**What it is**
A battery floor toy: a toy attack helicopter that turns itself into a robot beast with jaws and claws, and back again, as it drives about.

**Who it is for**
- Children from three years, playing alone on a hard floor.
- Our brand sells it online, fully built. The buyer adds cells and switches it on.
- It is a cheap toy, and cost weighs heavily in every choice.
- 200,000 a year.

**Play**
- Drives at 0.2 m/s or more, and frees itself from walls and furniture without help.
- Changes form and back within 10 s, over and over, until it is switched off.
- The rotor turns throughout. Lights and sound.

**Size and mass**
- At most 340 mm long, 250 mm wide and 160 mm high at any moment of the change.
- At most 130 mm high as a helicopter, the form in which it ships.
- At most 500 g with cells.

**Power**
- 4.5 V from household cells, with at least 3 h of play per set.
- The cells are reached only with a tool, and no small part comes loose when they are changed.

**Safety and abuse**
- ISO 8124-1 and IEC 62115.
- Anything a child can grip takes a pull of 70 N.
- No gap that opens and closes may take a finger. A finger in the rotor comes to no harm.
- A child will hold it down in mid-change. It must carry on afterwards, undamaged.
- A blocked toy must not overheat.

**Delivery and returns**
- Each toy travels alone by parcel and will be dropped, in its box and later from a table.
- Most returns of such toys are for jams and snapped parts, so both matter more than fine detail.

**Open**
Layout, materials, processes and suppliers.

## Design

I measure x aft from the rotor's axis, y out from the middle and z up from the floor. Three demands pull against each other: a long-tailed helicopter has to rear up, it has to do so above a box of cells, and a child's hand will be in the way.

**Cells first, because they set the height**

The two motors and the sound should draw about 0.4 A. AAA cells hold roughly 1 Ah, so they give 2.5 h and fail the 3 h target. AA cells hold about 2 Ah. Stood on end, 50 mm cells would lift the body some 35 mm and break the 130 mm limit. So three AA cells lie side by side in a chassis 50 mm wide, under a roof at z 22, and the cap on the rotor ends at 112.6 mm.

**Getting a long tail off the floor**

The obvious way to rear is one hinge at the back. Even at the chassis's rear edge, x 68.5, the keel under the tail is another 79 mm aft. At 40° it would drop about 50 mm, and it has 38. I use a parallelogram instead: two links on each side, 45 mm between pins, swing from 9° to 49°. The body stays level, rises 45 × (sin 49° − sin 9°) = 27 mm and moves 15 mm forward. The head, pods and small arms do the rearing.

Links that close on each other are a finger trap. I make them 11.2 mm wide on pivots staggered by 12 and 10 mm, so the slot between them varies only from 0.6 to 4.4 mm.

**One crank for every limb**

A motor for each limb is out of the question at this price. One crank shaft in the body carries two cranks of 8 mm throw. Their pins run in slotted rockers, 23.4 mm from crank axis to rocker axis, which gives 2 × asin(8/23.4) = 40°. The rockers share a 5 mm hexagon shaft with the lift links. The slow stroke takes 220° of crank and does the lifting; 140° brings the body down.

About 233 g rises, so the links need 0.233 × 9.81 × 0.045 × cos 9° = 0.10 N·m. In mid-stroke the crank feels a quarter of that. With pods and head I estimate 40 mN·m, and 60 with friction. A worm on a 30-tooth wheel, then 10:40 and 10:50, makes 600:1. At 30 % efficiency the motor gives 0.33 mN·m, against 3.5 at stall.

The same crank pins push two rods that raise the head 35°. A finger on each rod tips up a small arm, and a finger on each lift link swings a pod up and out by 46°. Arms and pods fall back by their own weight, so nothing has to pull them. The jaw drops open, and an upright fin on the chassis's nose shuts it as the head comes down.

For the child who holds it down, the last gear drives through sloping teeth under a spring, set to slip near 0.14 N·m. At the crank's two dead centres the clutch cannot feel a hand, so the crank pins are 5 mm thick.

**Driving without steering**

Sensors and a steering motor would add a third motor, wires and logic. Instead the front wheels sit in a turret. A worm and a 36-tooth wheel turn an upright spindle, whose 30-tooth crown gear drives a 22-tooth pinion on the axle, 26.4:1 in all. When the toy is blocked, the crown drags the pinion round with it and so swivels the turret until the wheels find a way out. I estimate 15 mN·m of tyre scrub, which is 15 / (36 × 0.35) = 1.2 mN·m at the motor if the worm drive is 35 % efficient. Both wheels are fast on the axle, since that scrub keeps the turret straight in free running. At 6,500 rpm, 22 mm tyres give 0.28 m/s.

One motor for everything would need a drive shaft across the rising links. A second flat 130 motor in the body keeps every gear in fixed mesh for 17 g.

**A rotor next to fingers**

The body's train also turns the mast, at 40:1 and 125 to 160 rpm. A rigid hub would pass motor torque to a finger and every knock to the mast. So the hub only rests on a shoulder under a 6.5 N spring. It slips at about 7 mN·m, which is 0.07 N at the 98 mm tip, and it tips when struck. The short blades are one piece with the hub; the long ones are cemented on two pegs each.

**Materials and making**

At this volume the shells, links and gears are injection moulded, and walls are mostly 1.4 to 1.8 mm. Shells are ABS, which takes thread-forming screws and solvent cement. The lift links, with a hexagon socket and a finger, are glass-filled nylon. In each mesh one gear is acetal and the other PA6. Most pivots are steel pins, headed or plain, and the two hexagon shafts are cut from drawn wire. The pods' and arms' pins are canted, which simple side cores cannot follow, so their holes in the body are drilled in a jig.

Motors, switch, speaker, LEDs, gear pins, screws and the six-pole connector are bought.

**Wires across a moving joint**

Only the body motor and two lamps need wires from below. Six fine-stranded wires leave a keyed plug, pass under a hook on the deck and run aft like a third link to a rounded lip in the belly. A free loop behind the lip takes up the rest. No wire enters the turret. A 0.25 A resettable fuse cuts a stalled drive motor, and one of 1.1 A guards the whole.

**Closing it up**

The chassis is filled from above, except for the turret and contacts, and its cover is screwed on from below. The gearbox is closed as a unit and trapped between the body halves. Then the body is plugged in and set on the chassis, and the lift links, pods and rotor follow. The only service is the battery door, whose screw is to be held by a nylon washer.

**Against the brief**

- Length: met. 293 mm folded, about 302 mm as the nose swings level.
- Width: met, about 220 mm over the raised pods.
- Height: met, 113 mm folded and 140 mm raised.
- Mass: met, though my budget was 380 g and the pieces add up to about 430.
- Speed: met by calculation, 0.28 m/s on fresh cells. On tired ones it is to be tested: 0.2 m/s takes 4,600 rpm.
- Freeing itself: to be tested on real floors. The swivel asks a third of the motor's stall torque. It draws 0.29 A, so the 0.25 A fuse may cut it short and has to be matched.
- Rotor, lights and sound: met for the rotor; lights and sound are to be tested, since the board's circuit is only outlined. The rotor is geared ahead of the clutch, so it turns through every change.
- Change and back: met on fresh cells, 5.6 to 7.2 s at 8.3 to 10.7 rpm of the crank. Weak cells are to be tested, and so is wear, at 1,500 cycles or more per set.
- 3 h of play: to be tested; the sum gives 4 to 5 h.
- Battery access: met for the tool, as one screw opens the door. That it stays there isn't shown: the washer's bore is only 0.02 mm under the thread, and must be tighter.
- Finger gaps: met between the links, 4.4 mm at most, but missed under the body, which rises 27 mm off the deck and comes down on it again. The clutch limits that squeeze in mid-stroke, not near the bottom, so the gap still needs a guard. Room for it beside the links has yet to be found, as the body comes down to 0.7 mm above the deck. The model below has neither that guard nor the stronger pod and arm joints, stronger skids and softer rotor that the 70 N pull calls for, and the toy cannot be released until all of these are in. Jaw, head and pods miss too: the jaw opens 57 × sin 25° = 24 mm, the others swing 35° and 46°, and all close again. They need guards, or the brand's leave, which isn't in yet. The full ISO 8124-1 and IEC 62115 programme is to be tested.
- Finger in the rotor: met by calculation; the slip torque is to be tested on the softer hub, whose friction will differ.
- Held down: to be tested. The clutch protects mid-stroke, but not the dead centres, where the load on pins and rockers must first be worked out.
- Overheating when blocked: to be tested with the fuses. The body motor stalls at 0.7 A, which the 1.1 A fuse lets through, so it needs a fuse of its own.
- 70 N pull: missed at the claws. They are 130 mm from a pin seated 12.5 mm deep, so 6 × 70 × 130 / (5 × 12.5²) = 70 MPa, and ABS yields near 45. The 5 mm pin itself would see 70 × 130 / 12.3 mm³ = 740 MPa and bend. The joint holds some 45 N at best; more needs a thicker pin and a seat that goes deeper into the body. The small arms miss too: 12.5 mm out from a 2 mm pin seated 5.4 mm deep, 6 × 70 × 12.5 / (2 × 5.4²) = 90 MPa. So do the skids, pulled up or down 16 mm from the lugs: their two struts, 12.5 × 1.8 mm, see 70 × 16 / 13.5 mm³ = 83 MPa. The arms need thicker, deeper pins, and the skids thicker struts. Other grips are to be tested.
- 70 N on the blades: missed when the tip is pulled up or down. A long blade's neck is 3.4 mm thick. At its outer peg, 78 mm from the tip, its section modulus is 12 mm³, so it breaks at about 45 × 12 / 78 = 7 N. A short blade is 12 mm wide and 1.6 mm thick where it leaves the hub's arm, 15.5 mm from its tip, and breaks at about 45 × 12 × 1.6² / (6 × 15.5) = 15 N. The tipping hub spares them knocks but not a steady pull, so all four blades, and the hub that is one piece with the short ones, must be moulded in a tough, soft plastic that bends instead of snapping. Solvent cement may not hold such a plastic, so the long blades' fixing, the cap's snap and the hub's hold on the mast have to be worked out again and tested at 70 N.
- Parcel and table drops: to be tested.
- Price: not costed. The second motor and the number of moulds are what I would look at first.

design.py (build123d, millimetres) builds the pieces and their assembly, and ends with product, the parts list, where each made piece names the folder of its shop programs. Its other words: bodies: what moves as one, the first standing still; joins: how the copies of a body hold; joints: a tree, each at 0 in the pose drawn; stops: copies that meet at the end of a range; loops: pins that close a linkage; couples: gears, screws, belts and cables; followers: pushed along until they touch; rolls: how it runs on the floor; cables: drawn only; order: each copy with the way it comes from, and how far; show: about six seconds of the product at work; set: formed after fitting; along: threaded on before the wire is fixed; yearly: how many are made in a year; spec: the ratings, loads, sizes and flows of such a product; drives: what moves each axis. Part 1 of 4:

FILE: design.py
"""Self-transforming toy helicopter. The mast stands on the origin, the tail points to +x, the toy's left side is -y."""

import math
from functools import cache

from build123d import *


# ---- Walls, fits and screws
WALL = 1.6
DRAFT = 0.7
RAKE = 0.03  # draft of the ends of lofted shells, as a slope
PLAY = 0.2  # running clearance on a moulded diameter
GRIP, HEX_GRIP = 0.05, 0.08  # interference of a knurled steel shaft, and of a hexagon one
LEAD = 0.4  # lead-in of bores and spigots
GAP = 0.3  # end float
SHAFT, COLLAR = 2, 2.6  # gear pins and axles; spindle and mast are thicker, but for the seats of their gears
HEX, ROCK_HEX = 3, 5  # crank shaft and rock shaft across flats, of drawn hexagon wire
SHAFT_BORE, END_PLAY = 2.12, 0.1  # where gears must keep their distance
PIN, PIN_SHOULDER, PIN_HEAD, PIN_HEAD_H, PIN_GRIP = 3, 3.8, 5.8, 0.9, 0.03  # knurled pivot pins, and their interference in ABS
PIN_TIP, DRILL_POINT = 0.25, 59  # a pin's chamfer, and half a drill's point angle
PEG, PEG_HOLE = 2.5, 2.6  # moulded pegs
SCREW, ROTOR_SCREW, ROTOR_PILOT = 2.3, 2, 1.6
LONG_SCREW, SHORT_SCREW = 8, 6
PILOT, CLEAR, BOSS, WELL, WELL_BOSS = 1.8, 2.6, 4.6, 5, 7.2

# ---- Gears, module 0.5: teeth and profile shift
MODULE, PRESSURE, BACKLASH, SHIFT = 0.5, 20, 0.16, 0.3
PINION_Z, WHEEL_Z, MIDDLE_Z, CLUTCH_Z, SPINDLE_Z, CROWN_Z, AXLE_Z = 10, 30, 40, 50, 36, 30, 22
TOOTH = {0: (1, 1.25), SHIFT: (1.15, 1.1), -SHIFT: (0.9, 1.55)}  # addendum and dedendum by shift: long teeth stay in mesh on loose pins
FACE, GEAR_HUB, GEAR_LAND = 3, 4.4, 7.6
CROWN_IN, CROWN_OUT, CROWN_WEB, CROWN_BACK = 7.5, 8.8, 1.4, 2.6  # web and back: from the pitch plane
WORM_R, WORM_L, WORM_START, WORM_MESH, WORM_TIP = 2.75, 10, 3.2, 10, 0.36  # start and mesh: from the motor's face
WORM_LEAD, WORM_BORE, WORM_GRIP = math.pi * MODULE, SHAFT - GRIP, 5.5
WORM_THREAD = WORM_MESH - WORM_START - 3.5 * WORM_LEAD  # where the thread starts, on +x
WORM_CENTRES, SPINDLE_CENTRES = WORM_R + MODULE * WHEEL_Z / 2, WORM_R + MODULE * SPINDLE_Z / 2

# ---- 130 motor, AA cell (IEC R6), speaker, slide switch, 3 mm LED and JST PH connector
MOTOR_D, MOTOR_FLATS, MOTOR_L, MOTOR_CAP, MOTOR_TABS, MOTOR_TAB_AT = 20.1, 15.1, 25, 5, 3, 6.6
MOTOR_SHAFT_L, MOTOR_BOSS, MOTOR_BOSS_H, MOTOR_TAIL, MOTOR_TAIL_H, MOTOR_STEP = 9.5, 6, 1.6, 10, 2, 1  # step: the end cap is so much smaller
CELL_D, CELL_L, CELL_NUB, CELL_NUB_H, CELL_PITCH = 14.3, 50.3, 5.1, 1.2, 14.7
SPEAKER_D, SPEAKER_H, SPEAKER_RIM, SPEAKER_RIM_H, SPEAKER_CUP, SPEAKER_FLOOR, SPEAKER_TRAY, SPEAKER_PADS = 28, 5, 2, 1.1, 13.5, 22, 3.1, 9
SWITCH_L, SWITCH_W, SWITCH_H, SWITCH_PLATE, SWITCH_PLATE_T, SWITCH_HOLES = 10.6, 5.6, 5, 20.5, 0.5, 15.6
SWITCH_KNOB, SWITCH_KNOB_H, SWITCH_TRAVEL, SWITCH_PINS, SWITCH_PIN_H = 3, 7, 3, 3, 3
LED_D, LED_FLANGE, LED_H, LED_LEADS, LED_PITCH = 3, 3.8, 5.2, 4, 2.5
SOCKET_L, SOCKET_W, SOCKET_H, SOCKET_FLOOR, POLES, POLE_PITCH = 15.9, 5, 6.6, 1.8, 6, 2
PLUG_L, PLUG_W, PLUG_H, PLUG_NOSE_L, PLUG_NOSE_W, PLUG_KEY = 13.8, 4.5, 6.8, 12.8, 3.4, 9

# ---- Chassis
FLOOR_Z, SPLIT_Z, CHASSIS_HALF, CHASSIS_REAR, NOSE_R, NOSE_FLARE = 4, 26.6, 25, 68.5, 23.3, 10
TURRET_X, WELL_REAR, WELL_CORNER = -28, -7, 7
JAW_CAM, JAW_CAM_W, JAW_CAM_TOP = -53.2, 3, 36  # an upright fin on the nose shuts the jaw
BAY_FRONT, BAY_REAR, BAY_HALF, BAY_TOP, CELL_Z = 4, 60, 22.8, 20.5, 13.05  # bay for three IEC R6 cells
BAY_ROOF = BAY_TOP + WALL
CONTACT_T, CONTACT_W, CONTACT_H, CONTACT_CORNER = 0.46, 11, 12.5, 0.5
CONTACT_TAB, CONTACT_FOLD, CONTACT_BEND = 3, 4.2, 0.25  # each contact's tab is folded over on the bay's roof
CONTACT_LIP = 1.45  # from the wall: a plus nub of 1 reaches the contact, the flat end of a reversed cell does not
CONTACT_FRONT, CONTACT_REAR = BAY_FRONT + 0.25, BAY_REAR - 0.25
CELL_SPRING_D, CELL_SPRING_WIRE, CELL_SPRING_FREE = 5.4, 0.5, 7.5
CELL_SPRING_L = CONTACT_REAR - CONTACT_FRONT - 2 * CONTACT_T - CELL_L
DOOR_T, DOOR_SCREW, DOOR_TONGUE, DOOR_TONGUE_T, DOOR_TAB, DOOR_TAB_L, DOOR_RIB_H = 1.5, (-1.4, 10), 7.4, 3.6, 10, 2.8, 2
KEEPER_D, KEEPER_BORE, KEEPER_T, DOOR_BOSS_H = 4.5, 2.28, 0.3, 7.2  # the washer that keeps the screw in the door
DOOR_SILL = FLOOR_Z + WALL + 0.05
SWITCH_AT, SWITCH_Z = (-1.5, -7.5), 10.5
SPEAKER_AT, SPEAKER_Z = (48, 0), 28
BOARD_AT, BOARD_Z, BOARD_L, BOARD_W, BOARD_T, BOARD_HOLE, BOARD_HOLES = (22.5, 0), 23.4, 21, 42, 1.2, 2.2, 35
DECK_Z, HUMP_Z, HUMP_FRONT, HUMP_REAR, DECK_FRONT, COVER_NOSE_Z = 30, 43.4, -34, 9.5, 19, 29.5
CHEEK_FRONT, CHEEK_Z = 52, 41
COVER_SCREWS, COVER_SEAT, COVER_BOSS_H = [(-33, 25.8), (-33, -25.8), (71.4, 15), (71.4, -15)], 23.6, 5.8  # from below
BOARD_PORTS = {"J1": (-8, -17), "M1": (-8, 14), "LS1": (8.2, 0), "J2": (8, 17)}  # solder holes for the chassis's own wires
SOCKET_AT, SOCKET_Z = (17, 0), BOARD_Z + BOARD_T  # takes the plug of the body's harness
WIRE, WIRE_PITCH, PORT_PITCH = 0.8, 0.9, 3.6
HARNESS_HALF, HOOK_X, HOOK_W = POLES * WIRE_PITCH / 2 + 0.6, 28, 3  # the harness lies flat on the deck, under a hook
DRIVE_Z, DRIVE_SKEW, SADDLE = SPLIT_Z + MOTOR_FLATS / 2, 5, 23.7  # the drive motor lies askew, to clear the links' bosses

# ---- Turret and wheels
TURRET_R, TURRET_LOW, TURRET_TOP, TURRET_WALL, TURRET_NECK, TURRET_RING, TURRET_SCREW = 20, 3, 24.3, 1.5, 6, 20, 14.5
TURRET_NECK_TOP, TURRET_BOSS_TOP = DRIVE_Z - FACE / 2 - END_PLAY, DRIVE_Z - FACE / 2 - GAP  # lifted, the turret hangs by the spindle's wheel on the chassis's boss
TYRE_D, TYRE_BORE, RIM_D, TYRE_W, TYRE_Y, WHEEL_END = 22, 17.5, 18, 3.4, 10.6, 14.5
AXLE_H, AXLE_L, AXLE_BLOCK = TYRE_D / 2, 39.6, 4
CROWN_DATUM = AXLE_H + MODULE * AXLE_Z / 2
SPINDLE_LOW, SPINDLE_L, SPINDLE_HUB = 16, 25.4, 2
SPINDLE_WHEEL_TOP = DRIVE_Z + FACE / 2 + SPINDLE_HUB
REAR_X, REAR_D, REAR_Y, REAR_W, REAR_AXLE_L = 65, 16, 26.4, 5, 62

# ---- Skids, feet and rear discs
SKID_IN, SKID_OUT, SKID_PLATE_Y, SKID_LOW = 43, 51, 53, 3.5
SKID_TOP = [(-49.5, 10.3), (-22, 13), (-6, 12), (12, 10.5), (28, 11), (42, 13.5), (52, 16), (57, 14)]
SKID_SLOPE, SKID_STEP, SKID_NOSE = 1.2, (44, 8), 5.8
SKID_PLATE = [(-34, SKID_LOW), (-34, 6), (-23, 11.5), (3, 8.7), (19, 9.3), (39, 12.3), (43, 7), (43, SKID_LOW)]
SKID_LINE, SKID_LINE_Y = (-17, 42), 49.2
SKID_HOLE, SKID_HOLE_AT, SKID_HOLE_PITCH, SKID_HOLES = 2.8, (-2, 6.1), 7.3, 4
STRUTS = [(-16, -15, 14.5), (26, 31.5, 18.5)]  # x at the chassis, x at the skid, height of the lug
STRUT_W, STRUT_T, STRUT_KNEE, LUG_Y = 12.5, 1.8, 31, 28.3
FOOT_AT, FOOT_HALF, FOOT_TOP, FOOT_LUG, FOOT_L, FOOT_HEEL, TOE_L, TOE_GAP = (-43, 24.2), 6.5, 14, 12.4, 29.5, 4, 7, 1.6
FOOT_LINES = (-21, -14)
FOOT_KEY = 11
DISC_AT, DISC_D, DISC_IN, DISC_T, DISC_EYE, DISC_EDGE, DISC_RING, DISC_PILOT = (54, 18), 28, 37, 5.6, 10, 1.8, 11.3, 9

# ---- Lift: a parallelogram, swung by slotted rockers on the cranks
LIFT, THROW, ROCKER_MID = 40, 8, 126
CRANK = (20, 55.5)
LINK_L, LINK_RISE, LINK_STAGGER = 45, 9, (-12, 10)
LINK_GRIP = 0.04  # interference of the rock shaft in a lift link, whose glass-filled nylon stretches little
LINK_W = 11.2  # so wide that the slot between two links, 0.6 to 4.4, never takes a finger
LINK_Y, LINK_T, LINK_WEB, LINK_HUB, LINK_HUB_L, LINK_BOSS, LINK_BOSS_IN = 25.5, 3, 1.6, 10, 6, 6.6, 21
LINK_FINGER, LINK_FINGER_L, LINK_FINGER_W, LINK_FINGER_TIP = 7, 18.8, 7.5, 3.5
LINK_PIN_L, LINK_SHOULDER, LINK_SEAT, LINK_HUB_Y = 8, LINK_T + 2 * GAP, LINK_Y - GAP, LINK_Y + (LINK_T - LINK_HUB_L) / 2
CRANK_IN, CRANK_Y, CRANK_T, CRANK_HUB, CRANK_PIN, CRANK_END = 7.3, 9.4, 2.8, 7.4, 5, 20.2
ROCKER_Y, ROCKER_T, ROCKER_W, ROCKER_SLOT_W, ROCKER_END, ROCKER_JOURNAL = 12.5, 3, 10, 13.6, 17.6, 8.2
HANGER_W, HANGER_T = 11.6, 4
BOSS_RAMP = 30  # slope of the guide link's boss inside the body, over which the neck rod's eye rides
ROD_Y, ROD_T, ROD_W, ROD_EYE, ROD_EYE_L = 18, 2.5, 4, 8.2, 3.6
ROD_FINGER, ROD_FINGER_H, ROD_FINGER_W = 26, 14.6, 3.5  # the finger's face from the head's pin, its height and width


def polar(at, length, angle):
    return at[0] + length * math.cos(math.radians(angle)), at[1] + length * math.sin(math.radians(angle))


def bearing(a, b):
    return math.degrees(math.atan2(b[1] - a[1], b[0] - a[0]))


DRIVE_MOTOR = (*polar(polar((TURRET_X, 0), SPINDLE_CENTRES, 90 - DRIVE_SKEW), WORM_MESH, -DRIVE_SKEW), DRIVE_Z)
DRIVE_AXIS = [*polar((0, 0), -1, -DRIVE_SKEW), 0]
ROCKER_CENTRES = THROW / math.sin(math.radians(LIFT / 2))
ROCK = polar(CRANK, -ROCKER_CENTRES, ROCKER_MID)
ROCKER_ANGLE = ROCKER_MID - LIFT / 2
CRANK_ANGLE = ROCKER_ANGLE - 90
CRANK_PIN_AT = polar(CRANK, THROW, CRANK_ANGLE)
LINK_ANGLE = 180 + LINK_RISE
LIFT_FOOT = polar(ROCK, LINK_L, LINK_ANGLE)
GUIDE_FOOT, GUIDE_TOP = [(x + LINK_STAGGER[0], z + LINK_STAGGER[1]) for x, z in (LIFT_FOOT, ROCK)]

# ---- Body gearbox
BOX_IN, BOX_WALL, BOX_ROOM = 7.6, 1.5, 0.6
GEAR_PIN_L, GEAR_PIN_BOSS = 20, 11.6
BOX_OUT, GEAR_END = BOX_IN + BOX_WALL, BOX_IN - GAP
MIDDLE = polar(CRANK, MODULE * (PINION_Z + CLUTCH_Z) / 2, 90)
ROTOR_GEAR = polar(MIDDLE, MODULE * MIDDLE_Z, 180)
WHEEL_ANGLE = -20
WORM_GEAR = polar(MIDDLE, MODULE * (PINION_Z + MIDDLE_Z) / 2, WHEEL_ANGLE)
BODY_MOTOR = (WORM_GEAR[0] + WORM_MESH, 0, WORM_GEAR[1] - WORM_CENTRES)
GEAR_PINS = [WORM_GEAR, MIDDLE, ROTOR_GEAR]
BOX_SCREWS = [(3, 51), (44.2, 70.3), (54, 42)]
WIRE_CLIPS, CLIP_PEG, CLIP_H, WIRE_Y = [((62, 62), 160), ((35, 71.5), 165), ((6, 75.5), 180)], 2, 3.2, 10.6  # place and direction
BOX_POSTS, BOX_POST, BOX_PEG = [(18, 77), (49, 61), (60, 51)], 4.2, 2.4
DOG_IN, DOG_OUT, DOG_H, DOG_TEETH, DOG_RAMP, DOG_T, DOG_KEYS, DOG_KEY = 4, 6.2, 1, 6, 50, 1.5, 3, 1.4
CLUTCH_SPRING_D, CLUTCH_SPRING_WIRE, CLUTCH_SPRING_FREE = 7.8, 0.8, 12.8  # 17 N on the teeth's tips: greased, it slips at about 0.14 N m
CLUTCH_HUB, CLUTCH_NOSE, CLUTCH_FLANGE, CLUTCH_FLANGE_T, CLUTCH_HEX_L = 5.8, 5, 8.4, 1, 5.4
DOG_Y = GEAR_END - FACE - DOG_H
DOG_TOP, CLUTCH_SPRING_L = DOG_Y + 0.7, DOG_Y - DOG_T + CRANK_IN - CLUTCH_FLANGE_T
MAST_LOW, MAST_L, MAST_GRIP, MAST_PINION_TOP, MAST_SEAT = 77.4, 20, 5.5, 81.2, 84.6

# ---- Body: x, bottom, widest line, top, half width, fullness below and above
BODY = [(-20.5, 33, 58, 75, 21.5, 1, 0.62), (-15, 32, 58, 78.5, 23, 1, 0.62), (0, 31, 58, 79.5, 23, 1, 0.64), (16, 30.7, 58, 80, 23, 1, 0.78), (35, 30.7, 58, 80, 23, 1, 0.76), (55, 30.7, 58, 80, 21.5, 0.95, 0.7),
        (70, 31.5, 60, 79.5, 18.5, 0.88, 0.7), (85, 35, 62, 79, 15.5, 0.85, 0.7), (105, 43.5, 65, 78.5, 12, 0.85, 0.72), (125, 51, 66, 78, 8.8, 0.82, 0.75), (136, 55.5, 66, 76.5, 6, 0.8, 0.75)]
BELLY = [(-30, 85), (-20, 85), (-20, 58), (-12.5, 53), (-12.5, 45), (11, 45), (15, 42), (44, 42), (44, 20), (-30, 20)]  # open for the chassis and the neck rods
FAIRING = [(0, 0, [(-16.5, 72), (-15.5, 79), (-10, 90), (15, 90), (27, 87.8), (45, 82.8), (47, 72)]),
           (10, 0, [(-16.2, 72), (-15.2, 79), (-9.7, 89.5), (15.5, 89.4), (25, 85), (42, 82.6), (45, 72)]),
           (15.5, 0, [(-13, 72), (-12.5, 74), (-10, 76), (12, 76), (24, 75.5), (39, 75), (40, 72)])]
FAIRING_TOP = FAIRING[0][2][2][1]
HATCH_AT, HATCH_L, HATCH_W, HATCH_H = (31.5, 0), 17, 14, 0.7
NOTCH_HALF, NOTCH_REAR, NOTCH_LOW = 6.5, -8, 70
COLLAR_D, COLLAR_TOP_D, COLLAR_Z = 16.5, 14, 93.2
FIN = [(124, 72), (146.5, 104), (161, 107), (167.5, 104.5), (168, 73), (170, 66), (161.5, 48), (143, 45.5), (129, 53)]
FIN_HALF, FIN_EDGE, FIN_LEAN = 7.5, 2.4, 4
KEEL, KEEL_HALF = [(131.5, 53), (140, 40.5), (147.5, 38), (160.5, 47), (156, 51), (146, 50)], 2.2
RING_AT, RING_D, RING_BORE, RING_HALF, LINER_T, LINER_BEAD = (151, 66), 33, 25, 9, 1, 0.6
CRADLE_D, CRADLE_HALF = 37.6, 8.3
BOOM_BANDS, BOOM_LINE, GROOVE, GROOVE_DEEP = [75, 79, 109, 113], [(80, 53), (127, 59.5)], 0.9, 0.35
BODY_SCREWS = [(10, 86), (57, 71.6), (64, 40), (104, 67), (155, 95)]  # from the right
LIP, LIP_D, GRIP_AT, GRIP_PEG = (79, 34.8), 4, (82, 57.5), 3  # the harness comes in over a rounded lip, and is gripped between a peg of each half
GATE_LAND = (50, 30.6)  # a flat beside the harness's slot, on which each half is gated
NACELLE, NACELLE_TOP, NACELLE_LOW, NACELLE_Y = (28.6, 46), 78.6, 70.4, 27
EXHAUST, EXHAUST_Y = [(28.6, 76.5), (46.6, 76.5), (45.6, 81.3), (28.6, 81.3)], 18.5
SHELF, SHELF_Z, SHELF_T, SHELF_Y, ENGINE_PEGS, ENGINE_PEG_Y = (11, 26), 74, 3, 28.5, (14.5, 22.5), 25
ENGINE, ENGINE_IN, ENGINE_OUT, ENGINE_LOW, ENGINE_HEM, ENGINE_TOP, ENGINE_RIM, ENGINE_SEAMS = (-3.2, 28.2), 16, 31.6, 69.5, 78.4, 84.4, 2.6, (5, 13)
ENGINE_SKIRT, ENGINE_NOTCH = 75.8, 3.4

# ---- Small arms and pods on their canted pins
ARM_AT, ARM_CANT, ARM_SWING = (-6.5, -20, 78), 25, 60
ARM_HALF, ARM_L, ARM_H, ARM_LEVER, ARM_LEVER_ANGLE, ARM_TIP_H, ARM_PIN_L, ARM_PIN_HEAD = 4.6, 12.5, 8, 12.5, -56, 4.2, 12, 3.6
ARM_HEEL, ARM_HEEL_T, ARM_PIN_SEAT = (8, 4.9), 2.6, 6.2  # the heel stops under the engine cover
ARM_WINDOW = [(-14.5, 65.5), (9.5, 65.5), (9.5, 74.6), (-14.5, 74.6)]
POD_AT, POD_CANT, POD_SWING = (43, -27.8, 66.7), 50, 48  # the links lift a pod by 46; a stop holds it 4 degrees short of the rotor
POD_STOP, POD_STOP_Y = (48.8, 52.8, 56, 62), 28  # the cover's tail lands flat on this pad
POD_PIN, POD_PIN_HEAD, POD_PIN_L, POD_HUB_L, POD_HUB_W = 5, 6.8, 26, 13, 9.4
POD_LUG, POD_LUG_D, POD_LUG_Y, POD_BOSS_TOP, TIE_Y, LUG_T = (47, 50), 4, 25, 80, 16.5, 4.8
POD_LUG_RIBS, POD_LUG_RIB = [((37.5, 48.5), 30), ((42.5, 58), 27)], 2.6  # where the lug's two ribs end, and at what y
POD_CORE, HUB_CORES, BOSS_CORES = 2.2, (57.8, 62.3), ((69.6, 27.4), (74.6, 24))  # the pin bears fore and aft, on the unbroken walls beside these cores
PIN_POINT = PIN_TIP / math.tan(math.radians(DRILL_POINT))
ARM_HOLE, POD_HOLE = ARM_PIN_L - ARM_PIN_SEAT - PLAY - PIN_POINT, POD_PIN_L - POD_HUB_L - PLAY - PIN_POINT  # the pins are pressed to the bottom, which leaves the end float
POD_IN = 32
POD_RIM = POD_IN + WALL
POD_WALL, POD_WEB = 1.4, 1.1  # of the shell, and of the cover's sunk field
# Tiers of a faceted shell: y at x = 0, its fall along x, and the outline there
WING = [(POD_RIM, 0, [(-44, 56), (-31, 63), (-17, 67), (14, 73), (38, 77), (46, 75), (55, 63), (55, 58), (34, 54), (-16, 36), (-44, 40)]),
        (39, 0.03, [(-42, 55.5), (-30.5, 62), (-17, 66.3), (14, 72), (36, 73.5), (45, 71), (52.5, 64), (52.5, 58.5), (34, 55), (-16, 37), (-42, 41)]),
        (44, 0.09, [(-37, 49), (-28, 54), (-18, 56), (10, 62.5), (35, 66.5), (44, 67.5), (49, 65), (49, 60), (35, 57.5), (-16, 40), (-37, 42)])]
THIGH = [(POD_RIM, 0, [(-14, 43), (36, 60), (40.5, 55), (39, 46), (40.5, 31), (25, 26), (0, 23.5), (-14, 26)]),
         (42, 0.06, [(-12, 35), (34, 52.5), (38, 53), (36.5, 46), (38, 33), (24, 28.5), (0, 25), (-12, 27)])]
FIST = [(POD_RIM, 0, [(-63.5, 47), (-44, 56.5), (-36, 53), (-11, 39), (-2, 25), (-14, 21), (-42, 11.5), (-63.5, 17)]),
        (42.5, 0, [(-63, 44), (-43, 56), (-36.3, 52.3), (-11.3, 38), (-3.5, 25.5), (-14.3, 21.5), (-42, 12), (-63, 18)]),
        (52, 0, [(-58, 42), (-42, 51), (-40, 50.5), (-12, 33.5), (-11, 29), (-15, 26.5), (-42.3, 12.5), (-58, 22)])]
SHIELD = [(51, 0, [(-57, 41.6), (-41.5, 50), (-13.5, 32), (-42.5, 14), (-57, 22.8)]), (54.5, 0, [(-55.5, 40.5), (-43.5, 46.5), (-21.5, 32.5), (-44.3, 19), (-55.5, 26)])]
VENT, VENT_FRAME, VENT_SLATS, VENT_PITCH = [(-36.5, 58.2), (-22, 64.4), (-20, 64), (-22, 58.3), (-34.3, 51.5)], 0.9, [(-33, 59), (-32, 53.3)], (3.4, 1.6)
WING_BAND, BAND_LINE = [(6, 58.5), (8, 61.5), (47, 67.5), (48.5, 59.4), (35, 57), (10, 55.3)], [(12.5, 57.6), (46, 64.4)]
WING_LINES = [[(1, 70.5), (0, 63), (5, 58)], [(-21, 53.5), (-16, 54), (2, 58.6)], [(23, 72.8), (25, 67)], [(-13, 44.5), (8, 53)]]
FIST_LINES = [[(-44, 57.5), (-43, 55), (-38, 51.8)], [(-51, 48.4), (-46.5, 51.3), (-42, 52.2)]]
THIGH_LINES = [[(32, 49.5), (27, 43), (24, 31), (1, 27.3)]]
POD_SCREWS, POD_PILOTS, POD_SEAT, POD_REST = [(-36, 30), (22, 42), (33, 65), (-12, 55)], (17.5, 5.4, 5.6, 9.4), 32.4, (-2, 59)
POD_DOUBLER = [(16, 37.5), (25, 37.5), (32, 45), (47.4, 47.1), (49.6, 49.2), (49.6, 52), (47, 56), (47, 66), (37, 66), (35.5, 69), (28.8, 69)]  # ties hub and lug to two screws
POD_FIELD = [(-48, 17.5), (-42, 15), (-14, 24.5), (13, 28), (13, 43), (23, 71), (-17, 64), (-31, 60), (-48, 51)]
POD_TAIL = [(36, 57), (36, 45), (47.5, 46.8), (50, 49), (50, 59)]  # the cover's lobe under the pivot
CLAW_Z, CLAW_PITCH, CLAW_ROOT, CLAW_TIPS, CLAW_H, CLAW_TIP_H, CLAW_Y, CLAW_TIP_Y, CLAW_BASE = 32.2, 9.3, -62, (-82, -87, -82), 6.8, 4.4, 42, 37, -51
CLAW_KNUCKLE, CLAW_CURL, CLAW_DROOP = -68, 0.42, 0.19  # from the knuckle on they slope in and down
CLAW_TAIL = 2  # inside the pod
CLAW_PEGS = [(CLAW_BASE - 4, CLAW_Z + way * CLAW_PITCH / 2) for way in (1, -1)]

# ---- Head: x, half width at the chine, height above it, lean of the sides, fullness
CHINE_Z, LIP_Z, JAW_Z, HEAD_WALL = 34, 25.5, 23.8, 1.7
HEAD = [(-123.5, 3, 3.2, 0.1, 0.6), (-122, 6.5, 4.4, 0.15, 0.7), (-118, 10.8, 6.6, 0.2, 0.78), (-108, 16.6, 10.6, 0.2, 0.85), (-94, 21, 15, 0.16, 0.88), (-84, 22.3, 19.4, 0.16, 0.9),
        (-62, 23.3, 29.5, 0.13, 0.9), (-42, 23.6, 35, 0.07, 0.86), (-21, 23.6, 39, 0.03, 0.8), (-13, 23.6, 40, 0.03, 0.8)]
HEAD_REAR = [(-45, CHINE_Z), (-41, 36), (-33, 45.2), (-13.8, 45.2), (-14.2, 51.5), (-21, 56.5), (-21.4, 72)]
PALATE = [(-123.5, 3, 0.9, 0.3, 0.7), (-122, 6.5, 1.9, 0.4, 0.8), (-118, 10.8, 4.8, 0.45, 0.9), (-113, 14.1, 8.2, 0.45, 1), (-108, 16.6, 8.5, 0.45, 1), (-94, 21, 8.5, 0.4, 1), (-84, 22.3, 8.5, 0.3, 1),
          (-62, 23.3, 8.5, 0.1, 1), (-45, 23.5, 8.5, 0.1, 1)]
JAW = [(-113.5, 2.5, 1.5, 0.3, 0.7), (-112, 6, 2.6, 0.4, 0.7), (-107, 11, 4.6, 0.45, 0.7), (-94, 16.3, 11.6, 0.35, 0.7), (-76, 19, 11, 0.2, 0.75), (-51.3, 19.3, 10.3, 0.1, 0.8)]
MUZZLE = [(-108, 8.4, 12.5, 0.03, 0.85), (-104.5, 9, 13.6, 0.03, 0.85), (-96, 9.4, 12.8, 0.15, 0.75), (-86, 8, 9.5, 0.2, 0.7)]
MUZZLE_EYE, MUZZLE_Z = (12.5, 5.6), 15.8
SCREEN, SCREEN_DEEP = [(-99, 54), (-90.5, 45), (-32.5, 55.5), (-26, 71), (-26, 80), (-99, 80)], 0.6
SCREEN_PANEL = [(-84, 10), (-79, 14.2), (-44, 16.4)]
NOSTRIL, NOSTRIL_SLATS, NOSTRIL_PITCH = [(-116, 1.9), (-102.5, 2.2), (-101, 9), (-106.5, 7.6)], 5, 2.2
STEP_MARK = [[(-44.3, 55), (-44.3, 59.5)], [(-40, 55.8), (-40, 60.3)], [(-44.3, 56.6), (-40, 57.4)]]
SEAT_AT, SEAT_SLOPE = (-61, 64.2), 13.5
CANOPY_LAND, CANOPY_SILL = 1.2, 3.4
CANOPY_BASE, CANOPY_TOP, CANOPY_Z = [(-61, 5), (-43, 14), (-14, 14)], [(-40.5, 2), (-36, 4.8), (-14, 4.8)], 86
CANOPY_REAR = [(-21, 73.8), (-19.6, 80), (-15, 86.6)]
CANOPY_PANE, CANOPY_SCREW, CANOPY_PEG = [(-56, 6.4), (-44, 5.2), (-38, 6), (-20.5, 6), (-25, 15), (-56, 15)], (-40, -6.6), (-50, 0)
NECK, NECK_SWING, NECK_LUG, NECK_LUG_Y, NECK_PIN_L = (-16, 78), 35, 6.6, (2, 4.2), 18
ROD_PIN, ROD_EAR, ROD_EAR_Y, JAW_PIN_L = (-17, 48.5), 7.4, (ROD_Y + ROD_T / 2 + GAP, 24), 46.4
ROD_PIN_L, ROD_PIN_HEAD = 2 * ROD_EAR_Y[1], 5
JAW_AT, JAW_SWING, JAW_EAR, JAW_EAR_Y = (-56.5, CHINE_Z), 25, 6, (16.4, 18.4)
HEAD_SCREWS, TEETH = [(-103, 0), (-75.5, 7), (-75.5, -7)], [(-105, 7), (-97, 11.2), (-89, 13.8), (-81, 15.2), (-73, 16)]
PALATE_FLOOR = LIP_Z + WALL + 0.4
LED_TOP = PALATE_FLOOR + LED_H + 0.2
LENS_AT, LENS_L, LENS_W, LED_Y = (-86, 0), 9, 17, 4.5

# ---- Rotor
ROTOR_ANGLE, BLADE_Z, BLADE_T = 0, 103, 1.6
HUB_D, HUB_LOW, HUB_TOP, HUB_SEAT, HUB_RECESS = 21, 98.6, 108.2, 101.4, 10.6
HUB_ARM, HUB_ARM_W, HUB_ARM_TIP_W, HUB_ARM_Z, HUB_RIBS = 23.5, 10.6, 7, (107, 105.9), (13, 16.5)
SHORT_BLADE, SHORT_BLADE_W = 39, 12
BLADE = [(11.2, 5), (29, 5.5), (33, 10), (88, 10), (95, 8), (98, 3.5)]
BLADE_RIDGE, BLADE_RIDGE_H, BLADE_PEGS = [(34, 5), (36.5, 8), (86, 8), (91, 5.5)], 2.8, (14.5, 20)
BLADE_RIB, BLADE_RIB_Y, BLADE_RIB_H = (12.2, 56), 2.8, 1.8  # the neck is solid between its two ribs
SLEEVE_D, SLEEVE_SHOULDER, SPIGOT_D, SPIGOT_TOP, SPRING_SEAT = 5.2, 99.4, 4, 105.6, 100.8
CAP_D, CAP_H = 12, 4.4
CAP_LEG, CAP_LEG_W, CAP_LEG_T, CAP_BARB, CAP_BARB_L = 5, 3, 0.96, 0.42, 1.4
ROTOR_SPRING_D, ROTOR_SPRING_WIRE, ROTOR_SPRING_FREE = 6, 0.5, 10  # 6.5 N: the hub slips at about 7 mN m and tips under a knock
WASHER_D, WASHER_BORE, WASHER_T = 7, 2.2, 0.5  # covers the spring's end coil

UP = (Align.CENTER, Align.CENTER, Align.MIN)
DOWN = (Align.CENTER, Align.CENTER, Align.MAX)
CUT = Mode.SUBTRACT
FAR = 200


# ---- Features that many pieces share: they work on the BuildPart in which they are called
def side(y):
    """The plane y to the left of the middle: its x and y are the toy's x and z."""
    return Plane.XZ.offset(y)


def level(z):
    return Plane.XY.offset(z)


def station(x):
    return Plane.YZ.offset(x)


def canted(at, cant):
    """Square to a left pivot pin that points outward and down."""
    return Plane(at, x_dir=(1, 0, 0), z_dir=(0, -math.cos(math.radians(cant)), -math.sin(math.radians(cant))))


def box(x0, x1, y0, y1):
    x0, x1, y0, y1 = *sorted((x0, x1)), *sorted((y0, y1))
    return [(x0, y0), (x1, y0), (x1, y1), (x0, y1)]


def about(at, length, width):
    return box(at[0] - length / 2, at[0] + length / 2, at[1] - width / 2, at[1] + width / 2)


def both(half):
    """An outline from its half on +y."""
    return [*half, *[(x, -y) for x, y in reversed(half)]]


def stroke(a, b, width):
    way = bearing(a, b) + 90
    return [polar(a, width / 2, way), polar(a, -width / 2, way), polar(b, -width / 2, way), polar(b, width / 2, way)]


def inset(corners, by):
    """The outline with every side moved in."""
    turn = math.copysign(1, sum(a[0] * b[1] - b[0] * a[1] for a, b in zip(corners, corners[1:] + corners[:1])))
    out = []
    for a, b, c in zip(corners[-1:] + corners, corners, corners[1:] + corners[:1]):
        bend = (bearing(b, c) - bearing(a, b) + 180) % 360 - 180
        out.append(polar(b, by / math.cos(math.radians(bend / 2)), bearing(a, b) + bend / 2 + 90 * turn))
    return out


def draw(plane, sketch, depth, taper=DRAFT, mode=Mode.ADD):
    """Extrudes a flat sketch from the plane, narrowing by the draft. A negative depth goes the other way."""
    way, blocks = plane.z_dir * math.copysign(1, depth), []
    for face in sketch.faces():
        with BuildPart() as block:
            extrude(plane * face, abs(depth), dir=way)
            if taper:
                draft(block.faces().filter_by(plane, reverse=True), Plane(plane.origin, z_dir=way), taper)
        blocks.append(block.part)
    add(blocks, mode=mode)


def pad(plane, corners, depth, taper=DRAFT, radius=0, mode=Mode.ADD):
    with BuildSketch() as outline:
        Polygon(*corners, align=None)
        if radius:
            fillet(outline.vertices(), radius)
    draw(plane, outline.sketch, depth, taper, mode)


def pegs(plane, spots, d, depth, taper=DRAFT, mode=Mode.ADD):
    """Round bosses or holes, d across on the plane."""
    with BuildSketch() as outline:
        with Locations(*spots):
            Circle(d / 2)
    draw(plane, outline.sketch, depth, taper, mode)


def holes(plane, spots, d, depth, taper=0):
    pegs(plane, spots, d, depth, taper, CUT)


def lead_in(plane, spots, d, way):
    """Chamfers the mouths of holes that run from the plane with (1) or against (-1) its z."""
    holes(plane, spots, d + 2 * LEAD, way * (LEAD + 0.1), 45)


def pilots(plane, spots, depth):
    """For thread-forming screws, from the mouth on the plane."""
    holes(plane, spots, PILOT + 0.04, depth, 0.5)


def across(corners, mode=Mode.ADD):
    """A side outline drawn right through the toy."""
    pad(side(-FAR), corners, 2 * FAR, 0, mode=mode)


def turned(profile, mode=Mode.ADD):
    with BuildSketch(Plane.XZ) as outline:
        Polygon(*profile, align=None)
    revolve(outline.sketch, Axis.Z, mode=mode)


def tiers(layers, wall=0):
    """A faceted solid on the left, lofted straight from tier to tier; with a wall, the room in it, open at the first."""
    wires = []
    for k, (y, fall, corners) in enumerate(layers):
        y -= wall * (k > 0) * (1 if k == len(layers) - 1 else 0.4) + (k == 0 and wall > 0)
        wires.append(Wire.make_polygon([(x, fall * x - y, z) for x, z in inset(corners, wall)]))
    return Solid.make_loft(wires, ruled=True)


def even(rows, count):
    """Rows at even steps, on curves through the given ones that never overshoot."""
    steps = [math.hypot(b[0] - a[0], max(abs(v - u) for u, v in zip(a[1:], b[1:]))) for a, b in zip(rows, rows[1:])]
    rates = [[(v - u) / h for u, v in zip(a, b)] for a, b, h in zip(rows, rows[1:], steps)]
    slopes = [rates[0], *([2 * p * q / (p + q) if p * q > 0 else 0 for p, q in zip(a, b)] for a, b in zip(rates, rates[1:])), rates[-1]]
    out = []
    for i in range(count):
        s, k = i * sum(steps) / (count - 1), 0
        while k < len(steps) - 1 and s > steps[k]:
            s, k = s - steps[k], k + 1
        t, h = s / steps[k], steps[k]
        out.append([(1 + 2 * t) * (1 - t) ** 2 * a + t * (1 - t) ** 2 * h * p + t * t * (3 - 2 * t) * b + t * t * (t - 1) * h * q for a, b, p, q in zip(rows[k], rows[k + 1], slopes[k], slopes[k + 1])])
    return out


def arch(place, low, crest, high, rise, lean, full_low, full_high):
    """A section like a tunnel. Fullness 0.55 is an ellipse, 1 nearly square; place(across, up) gives its points."""
    flanks = [Edge.make_bezier(place(foot, 0), place(foot + way * lean * rise * full, rise * full), place(crest + (foot + way * lean * rise - crest) * full, rise), place(crest, rise))
              for foot, way, full in ((low, 1, full_low), (high, -1, full_high))]
    return Wire([*flanks, Edge.make_line(place(low, 0), place(high, 0))])


@cache
def body_skin(wall=0):
    """The left half of body and boom; with a wall, the room in it, which is open at the neck."""
    past, wires = float(wall > 0), []
    rows = [(BODY[0][0] - past, *BODY[0][1:]), *BODY[1:]]
    for x, low, crest, top, half, full_low, full_high in even(rows, 28):
        wires.append(arch(lambda z, y: (x, past - y, z), low + 1.05 * wall, crest, top - wall, half - wall + past, 0.03, full_low, full_high))
    return Solid.make_loft(wires)


def hull(rows, base, way, wall=0, count=24):
    """A snout that stands on (way 1) or hangs from (-1) the height base; with a wall, the room in it, open at the rear."""
    past, rows = float(wall > 0), list(rows)
    if wall:
        room = []
        for a, (x, half, rise, lean, full), b in zip(rows[:1] + rows, rows, rows[1:] + rows[-1:]):
            flare, climb = math.atan2(b[1] - a[1], b[0] - a[0]), (b[2] - a[2]) / (b[0] - a[0])
            back = wall * max(math.sin(flare), x == rows[0][0])
            room.append((x + back, max(half - wall * math.cos(flare) * math.hypot(1, lean), 1) + lean * past, max(rise + climb * back - wall * math.hypot(1, climb), 0.3) + past, lean, full))
        rows = [*room[:-1], (rows[-1][0] + past, *room[-1][1:])]
    return Solid.make_loft([arch(lambda y, z: (x + RAKE * z, y, base + way * (z - past)), -half, 0, half, rise, lean, full, full) for x, half, rise, lean, full in even(rows, count)])


def spur(teeth, shift=0):
    """Involute teeth, the first on +x."""
    alpha, pitch = math.radians(PRESSURE), MODULE * teeth / 2
    base, tip, root = pitch * math.cos(alpha), pitch + MODULE * TOOTH[shift][0], pitch - MODULE * TOOTH[shift][1]
    involute = lambda a: math.tan(a) - a
    half = lambda r: math.degrees((MODULE * (math.pi / 2 + 2 * shift * math.tan(alpha)) - BACKLASH / 2) / (2 * pitch) + involute(alpha) - involute(math.acos(min(1, base / r))))
    foot, step = max(base, root), 360 / teeth
    radii, edges = (foot, (foot + tip) / 2, tip), []
    for k in range(teeth):
        rising, falling = ([polar((0, 0), r, k * step + way * half(r)) for r in radii[::-way]] for way in (-1, 1))
        floor = [polar((0, 0), root, k * step + a) for a in (-half(foot), half(foot), step - half(foot))]
        edges += [Edge.make_three_point_arc(*rising), Edge.make_line(rising[-1], falling[0]), Edge.make_three_point_arc(*falling), Edge.make_line(floor[1], floor[2])]
        if root < foot:
            edges += [Edge.make_line(floor[0], rising[0]), Edge.make_line(falling[-1], floor[1])]
    return Face(Wire(edges))


def crown(datum, back):
    """Face teeth that point to +z, with their pitch plane at datum, on a ring that reaches down to back."""
    tip, root, sections = datum + 0.9 * MODULE, datum - 1.25 * MODULE, []
    for r in (CROWN_IN, CROWN_OUT):
        ratio = 2 * r / (MODULE * CROWN_Z)
        flank = math.tan(math.acos(math.cos(math.radians(PRESSURE)) / ratio))
        half = (math.pi * MODULE / 2 - BACKLASH) / 2 - 0.35 * (ratio - 1)
        top = min(tip, datum + (half - 0.1) / flank)
        sections.append(Wire.make_polygon([(r, way * (half - (z - datum) * flank), z) for way, z in ((-1, root - 0.1), (1, root - 0.1), (1, top), (-1, top))]))
    turned([(CROWN_IN - 0.2, back), (CROWN_OUT + 0.2, back), (CROWN_OUT + 0.2, root), (CROWN_IN - 0.2, root)])
    with PolarLocations(0, CROWN_Z):
        add(Solid.make_loft(sections, ruled=True))


def hexagon(plane, flats, depth, mode=Mode.ADD, taper=0):
    with BuildSketch() as outline:
        RegularPolygon(flats / 2, 6, major_radius=False)
    draw(plane, outline.sketch, depth, taper, mode)


def bar(length, width):
    """Round-ended, from the origin along +x."""
    with BuildSketch() as outline:
        with Locations((length / 2, 0)):
            SlotCenterToCenter(length, width)
    return outline.sketch


def mirrored(left):
    with BuildPart() as right:
        mirror(left, Plane.XZ)
    return right.part


ORIGIN = [(0, 0)]


# ---- Body
@cache
def body_form(wall=0):
    """Body, mast fairing and fin of the left half as one solid; with a wall, the room in them."""
    past = float(wall > 0)
    with BuildPart() as fin:
        pad(side(-past), inset(FIN, wall), FIN_HALF - wall + past, FIN_LEAN, 4.5 - wall)
        fillet(fin.faces().sort_by(Axis.Y)[0].edges(), FIN_EDGE - wall)
    with BuildPart() as fairing:
        add(tiers(FAIRING, wall))
        if not wall:
            fillet(fairing.edges().filter_by_position(Axis.Y, -FAIRING[1][0] - 0.1, -FAIRING[1][0] + 0.1).filter_by_position(Axis.Z, 80, FAR), 1.5)
    with BuildPart() as form:
        add(body_skin(wall))
        add(fairing.part)
        add(fin.part)
    return form.part


@cache
def pod_boss():
    """The seat of the pod's pin. It runs through the side wall and ends in the roof, and is filled down to the wall so that it draws."""
    mouth, way, half = polar(POD_AT[1:], GAP, POD_CANT), POD_CANT, POD_HUB_W / 2
    low, high = polar(mouth, half, way - 90), polar(mouth, half, way + 90)
    inner = polar(low, POD_HOLE + 1, way)
    section = [low, high, polar(high, (POD_BOSS_TOP - 3 - high[1]) / math.sin(math.radians(way)), way), (-NACELLE_Y + 4, POD_BOSS_TOP), (inner[0], POD_BOSS_TOP + 0.2), inner, (-21, inner[1] - (inner[0] + 21) * math.tan(math.radians(way))), (-21, low[1] - 0.1)]
    with BuildPart() as width:
        for depth in (-12, 12):
            pad(side(21), about((POD_AT[0], POD_AT[2]), POD_HUB_W + 0.6, 40), depth)
    with BuildPart() as boss:
        pad(station(POD_AT[0] - POD_HUB_W), section, 2 * POD_HUB_W, 0)
        add(width.part, mode=Mode.INTERSECT)
        for turn in (1, -1):  # its outer corners clear the swinging cover
            pad(canted(POD_AT, POD_CANT).offset(1), [(turn * 1.2, half + 1), (turn * (half + 1), 1.2), (turn * (half + 1), half + 1)], -2 * POD_HOLE, 0, mode=CUT)
    return boss.part

def body_shell(wells):
    """The left half with all that both halves share; wells: screw wells in place of bosses."""
    arm, pod = canted(ARM_AT, ARM_CANT), canted(POD_AT, POD_CANT)
    roof, grip = FAIRING_TOP, [polar(GRIP_AT, (WIRE - 0.1 + GRIP_PEG) / 2, 90 if wells else -90)]
    tie = box(POD_AT[0] - POD_HUB_W / 2 - 3, POD_AT[0] + POD_HUB_W / 2 + 0.5, NACELLE_LOW, POD_BOSS_TOP + 0.5)
    with BuildPart() as collar:
        turned([(0, roof - WALL), (COLLAR_D / 2, roof - WALL), (COLLAR_D / 2, roof + 0.6), (COLLAR_TOP_D / 2, COLLAR_Z - 0.2), (0, COLLAR_Z)])
        split(bisect_by=Plane.XZ)
    with BuildPart() as nacelle:  # the rounded shoulder that carries the pod's pin
        pad(side(8), box(*NACELLE, NACELLE_LOW, NACELLE_TOP), NACELLE_Y - 8, 1)
        fillet(nacelle.faces().sort_by(Axis.Y)[0].edges(), 3.4)
        add(pod_boss())
    with BuildPart() as hatch:  # an oval on the fairing's rear slope
        with BuildSketch(level(NACELLE_TOP + 2)):
            with Locations(HATCH_AT):
                Ellipse(HATCH_L / 2, HATCH_W / 2)
        extrude(amount=roof - NACELLE_TOP)
        add(tiers(FAIRING, -HATCH_H), mode=Mode.INTERSECT)
    with BuildPart() as cradle:  # the ring's lower half is wider
        pegs(side(0), [RING_AT], CRADLE_D, CRADLE_HALF, 12)
        pad(side(0), box(0, FAR, 0, RING_AT[1]), RING_HALF, 3, mode=Mode.INTERSECT)
    with BuildPart() as stop:
        pad(side(20), box(*POD_STOP), POD_STOP_Y - 20, 1, 0.8)
        split(bisect_by=Plane(pod.location * Rot(0, 0, -POD_SWING) * pod.location.inverse() * side(POD_IN).location), keep=Keep.BOTTOM)
    with BuildPart() as arm_lug:
        pad(side(12), about((ARM_AT[0], ARM_AT[2] + 1), LUG_T + 0.2, 8), 10, 1)
        split(bisect_by=arm.offset(-GAP), keep=Keep.BOTTOM)
    with BuildPart() as room:
        add(body_form(WALL))
        turned([(0, roof - WALL - 1), (COLLAR_D / 2 - WALL - 0.3, roof - WALL - 1), (COLLAR_TOP_D / 2 - WALL, COLLAR_Z - WALL - 0.2), (0, COLLAR_Z - WALL)])
        pad(side(-1), box(NACELLE[0] + WALL, POD_AT[0] - POD_HUB_W / 2 - 0.3, NACELLE_LOW + WALL - 0.3, NACELLE_TOP - WALL + 0.3), NACELLE_Y - 2, 1, 1)
        pad(side(-1), box(NACELLE[0] + WALL + 0.3, POD_AT[0] - POD_HUB_W / 2 - 0.6, NACELLE_LOW + 3, EXHAUST[-1][1] - WALL), EXHAUST_Y - WALL + 1, 1, 1)
        pad(side(-1), inset(tie, WALL), TIE_Y, 1, 1)
        add(pod_boss(), mode=CUT)
        for z, y in BOSS_CORES:  # core out the pod's boss
            pegs(side(12), [(POD_AT[0], z)], POD_CORE + 0.4, y - 12)
        pegs(side(0), [LIP], LIP_D, CHASSIS_HALF, -0.5, CUT)
        pegs(side(0), grip, GRIP_PEG, CHASSIS_HALF, -0.5, CUT)
        pegs(side(-1), [RING_AT], RING_BORE + 2 * WALL, FIN_HALF + 1, -DRAFT, CUT)
        pegs(side(0), BODY_SCREWS, WELL_BOSS if wells else BOSS, CHASSIS_HALF, -0.5, CUT)
        pegs(side(BOX_OUT), BOX_POSTS, BOX_POST, CHASSIS_HALF - BOX_OUT, -0.5, CUT)
        pegs(side(CRANK_END + GAP), [GUIDE_TOP], LINK_BOSS - 0.4, WALL, BOSS_RAMP - 90, CUT)
    with BuildPart() as half:
        add(body_form())
        add([collar.part, nacelle.part, hatch.part, cradle.part, arm_lug.part, stop.part])
        pad(side(0), EXHAUST, EXHAUST_Y, 1, 1.4)
        pad(side(0), tie, TIE_Y)  # ties the two pods' bosses together
        pad(side(0), KEEL, KEEL_HALF, 12, 2)
        pegs(side(FIN_HALF - FIN_EDGE), [RING_AT], RING_D, RING_HALF - FIN_HALF + FIN_EDGE, 27)
        pad(side(17), box(*SHELF, SHELF_Z - SHELF_T, SHELF_Z), SHELF_Y - 17)  # carries the engine cover
        pegs(side(POD_IN), [POD_REST], 3.2, 20 - POD_IN, -1)  # the pod rests on this peg
        add(room.part, mode=CUT)
        add(body_openings(), mode=CUT)
        add(body_notch(), mode=CUT)
        add(body_slot(), mode=CUT)
        add(body_grooves(), mode=CUT)
        pad(side(HARNESS_HALF), box(GATE_LAND[0] - 3, GATE_LAND[0] + 3, GATE_LAND[1], GATE_LAND[1] + 1), 2, 0)
        pegs(side(NECK_LUG_Y[1] + GAP), [NECK], NECK_LUG, NECK_PIN_L / 2 + WALL - NECK_LUG_Y[1])
        holes(side(0), [NECK], PIN + PLAY + 0.1, NECK_PIN_L / 2 + GAP, 0.5)
        pegs(side(BOX_OUT), BOX_POSTS, BOX_PEG, -1.3, 3)
        draw(side(ROCKER_END + GAP), lug_outline(ROCK, HANGER_W, polar(ROCK, 5, 90)), HANGER_T)  # hanger of the rock shaft
        pegs(side(ROCKER_END + GAP + HANGER_T), [ROCK], HANGER_W - 0.5, LINK_HUB_Y - ROCKER_END - 2 * GAP - HANGER_T)
        pegs(side(CRANK_END + 1.5), [GUIDE_TOP], LINK_BOSS, LINK_SEAT - CRANK_END - 1.5)
        holes(side(ROCKER_END), [ROCK], ROCKER_JOURNAL + PLAY, LINK_SEAT - ROCKER_END, 0.6)
        holes(side(LINK_SEAT), [GUIDE_TOP], PIN + GRIP, -6, 0.6)
        holes(side(0), [RING_AT], RING_BORE, RING_HALF + 1, -DRAFT)
        holes(side(0), [RING_AT], RING_BORE + 2 * LINER_BEAD, LINER_BEAD + 0.1)  # takes the liner's bead
        holes(level(roof - WALL - 1), ORIGIN, SLEEVE_D + PLAY, 8)  # the mast's upper bearing
        holes(level(SHELF_Z + 1), [(x, -ENGINE_PEG_Y) for x in ENGINE_PEGS], PEG_HOLE, -SHELF_T - 2)
        pegs(side(0), grip, GRIP_PEG, -HARNESS_HALF)
        if wells:
            holes(side(WALL + 1), BODY_SCREWS, WELL, CHASSIS_HALF, -0.5)
            holes(side(0), BODY_SCREWS, CLEAR, WALL + 1)
            holes(side(0), BODY_SCREWS, BOSS + 0.1, 1)
        else:
            pegs(side(0), BODY_SCREWS, BOSS, -1, 5)
            for spot, depth in zip(BODY_SCREWS, body_boss_depths()):
                pilots(side(-1), [spot], depth)
    return half.part


@cache
def body_boss_depths():
    """Each boss is cored down to the wall."""
    return [min(min(-p.Y for p, _ in body_form(WALL).find_intersection_points(Axis((x, 0, z + dz), (0, -1, 0))) if p.Y < -1) for dz in (-1, 1)) + 0.8 for x, z in BODY_SCREWS]


@cache
def body_openings():
    """The open neck and belly, and the window for the arm's lever."""
    with BuildPart() as openings:
        pad(side(LINK_Y), BELLY, -LINK_Y - 1)
        pad(side(LINK_Y), ARM_WINDOW, BOX_OUT - LINK_Y, radius=1.5)
    return openings.part


@cache
def body_slot():
    """The harness swings in this slot of the belly, and lies on the lip at its end."""
    with BuildPart() as slot:
        pad(side(-1), [(BELLY[-2][0] - 1, 0), (LIP[0], 0), (LIP[0], LIP[1] + 0.8), (BELLY[-2][0] - 1, LIP[1] - 1)], HARNESS_HALF + 1)
        pegs(side(0), [LIP], LIP_D, CHASSIS_HALF, -0.5, CUT)
    return slot.part


@cache
def body_notch():
    """The canopy's ridge swings in here."""
    with BuildPart() as notch:
        pad(side(-1), box(BODY[0][0] - 2, NOTCH_REAR, NOTCH_LOW, COLLAR_Z + 2), NOTCH_HALF + 1, 1)
    return notch.part


@cache
def body_grooves():
    with BuildPart() as grooves:
        for x in BOOM_BANDS:
            pad(side(-0.5), about((x, 75), GROOVE - 0.15, 16), CHASSIS_HALF, -DRAFT)
        pad(side(CHASSIS_HALF), stroke(*BOOM_LINE, GROOVE + 0.3), 5 - CHASSIS_HALF)
        add(body_skin(GROOVE_DEEP), mode=CUT)
    return grooves.part


@cache
def body_moulding(wells):
    return body_shell(wells)


def body_drilled(wells):
    with BuildPart() as half:
        add(body_moulding(wells))
        for pin, d, depth in ((canted(ARM_AT, ARM_CANT), SHAFT, ARM_HOLE), (canted(POD_AT, POD_CANT), POD_PIN, POD_HOLE)):
            holes(pin, ORIGIN, d, -depth)
            holes(pin.offset(-depth), ORIGIN, d, -0.295 * d, DRILL_POINT)
    return half.part


def make_left_body():
    return body_drilled(False)


def make_right_body():
    return mirrored(body_drilled(True))


def make_ring_liner():
    with BuildPart() as liner:
        out, end = RING_BORE / 2 - 0.1, RING_HALF - 0.6
        flare = end * math.tan(math.radians(DRAFT))
        turned([(out - LINER_T - 2 * flare, 0), (out - LINER_T - flare, -end), (out - flare, -end), (out, -LINER_BEAD), (out + LINER_BEAD, -LINER_BEAD), (out + LINER_BEAD, LINER_BEAD), (out, LINER_BEAD), (out - flare, end), (out - LINER_T - flare, end)])
    return liner.part


def engine_arch(x0, x1, wall):
    """A length of the engine cover's arch, wall inside its skin."""
    past = float(wall > 0)
    section = arch(lambda y, z: (x0, -y, ENGINE_LOW - past + z), ENGINE_IN + wall, (ENGINE_IN + ENGINE_OUT) / 2, ENGINE_OUT - wall, ENGINE_TOP - ENGINE_LOW - wall + past, 0.02, 0.85, 0.8)
    return Solid.extrude(Face(section), (x1 - x0, 0, 0))


ENGINE_ENDS = [(ENGINE[0] - 0.2, ENGINE_LOW - 10), (ENGINE[1] + 0.2, ENGINE_LOW - 10), (ENGINE[1] - 0.2, ENGINE_TOP + 1), (ENGINE[0] + 0.2, ENGINE_TOP + 1)]
ENGINE_HEM_LINE = [(0, 0), (0, ENGINE_HEM), (-ENGINE_IN - 4, ENGINE_HEM), (-ENGINE_OUT + 2.6, ENGINE_HEM), (-ENGINE_OUT + 2.2, ENGINE_LOW + 0.5), (-FAR, ENGINE_LOW + 0.5), (-FAR, 0)]


def make_left_engine_cover():
    spots = [(x, -ENGINE_PEG_Y) for x in ENGINE_PEGS]
    notch = (ENGINE_SEAMS[1] + GROOVE / 2, ENGINE_SKIRT - 0.6)
    with BuildPart() as skirt:  # raised, with a round notch in which the rear panel line ends
        add(engine_arch(ENGINE[0], ENGINE[1] + 1, 0))
        split(bisect_by=level(ENGINE_SKIRT), keep=Keep.BOTTOM)
        draw(side(0), lug_outline(notch, ENGINE_NOTCH, polar(notch, 2, 90)), ENGINE_OUT + 1, 0, CUT)
    with BuildPart() as cover:
        for start, end in zip((ENGINE[0] + ENGINE_RIM, *[x + GROOVE for x in ENGINE_SEAMS]), (*ENGINE_SEAMS, ENGINE[1] + 1)):
            add(engine_arch(start, end, 0.3))
        for x in ENGINE_SEAMS:  # panel lines
            add(engine_arch(x, x + GROOVE, 0.6))
        add(engine_arch(ENGINE[0] - 1, ENGINE[0] + ENGINE_RIM, 0))  # the intake's rim
        add(skirt.part)
        add(engine_arch(ENGINE[0] - 2, ENGINE[1] + 2, 1.8), mode=CUT)
        across(ENGINE_ENDS, Mode.INTERSECT)
        pad(station(-FAR), ENGINE_HEM_LINE, 2 * FAR, 0, mode=CUT)
        pegs(level(ENGINE_TOP - 1.4), spots, 4, SHELF_Z - ENGINE_TOP + 1.4)
        pegs(level(SHELF_Z), spots, PEG, -SHELF_T + 0.1, 0)
    return cover.part


def arm_form(wall=0):
    """About the arm's pin, z outward: a barrel with a bevelled nose."""
    past = float(wall > 0)
    with BuildPart() as form:
        draw(level(-past).rotated((0, 0, 180)), bar(ARM_L - ARM_HALF, 2 * (ARM_HALF - wall)), ARM_H - wall + past, 1)
        fillet(form.faces().sort_by(Axis.Z)[-1].edges(), ARM_HALF - 0.9 - wall)
        split(bisect_by=Plane((-ARM_L, 0, 1.5), z_dir=(-1, 0, 0.8)).offset(-wall), keep=Keep.BOTTOM)
    return form.part


def make_left_arm():
    tip = polar((0, 0), ARM_LEVER, ARM_LEVER_ANGLE)
    with BuildPart() as room:
        add(arm_form(1.3))
        pad(level(-1), box(-2.4, ARM_HALF, -ARM_HALF, ARM_HALF), ARM_H, -1, mode=CUT)
    with BuildPart() as arm:
        add(arm_form())
        add(room.part, mode=CUT)
        draw(Plane.XY.rotated((0, 0, ARM_LEVER_ANGLE)), bar(ARM_LEVER, 2.8), 1.8, 0)  # lever
        pad(Plane.XY, [(0, -2), (-2, -ARM_HALF + 0.4), polar(tip, 1.3, ARM_LEVER_ANGLE - 90), tip], 1.8, 0)
        pad(Plane.XY, [(1, -2.5), (ARM_HEEL[0], ARM_HEEL[1] - 1.4), ARM_HEEL, (1, ARM_HALF - 0.8)], ARM_HEEL_T, 0)
        pegs(Plane.XY, [tip], 2.8, ARM_TIP_H)
        pad(level(ARM_H), box(-ARM_L, -ARM_PIN_HEAD / 2 - 0.8, -GROOVE / 2, GROOVE / 2), -GROOVE_DEEP, 0, mode=CUT)
        holes(level(ARM_H), ORIGIN, ARM_PIN_HEAD + 0.3, ARM_PIN_SEAT - ARM_H)
        holes(level(ARM_H), ORIGIN, SHAFT + PLAY + 0.1, -ARM_H, 0.5)
    return arm.part


def make_right_arm():
    with BuildPart() as arm:
        mirror(make_left_arm(), Plane.XZ)
    return arm.part


def make_right_engine_cover():
    return mirrored(make_left_engine_cover())


# ---- Pods
@cache
def pod_form(wall=0):
    with BuildPart() as form:
        for layers in (WING, THIGH, FIST):
            add(tiers(layers, wall))
        add(tiers(SHIELD, wall))
    return form.part


def claw_heights():
    return [CLAW_Z + k * CLAW_PITCH for k in (1, 0, -1)]


@cache
def pod_notches():
    """Three for the claws, and one that lets the pivot pin in."""
    with BuildPart() as notches:
        for z in claw_heights():
            pad(side(POD_RIM - 1), about((CLAW_ROOT - 1, z), 6, CLAW_H + 0.3), CLAW_Y - POD_RIM + 1.1, 1)
        pad(side(POD_RIM - 1), about((POD_AT[0], 56.8), POD_HUB_W + 0.9, 8.4), 6.9, 1)
    return notches.part
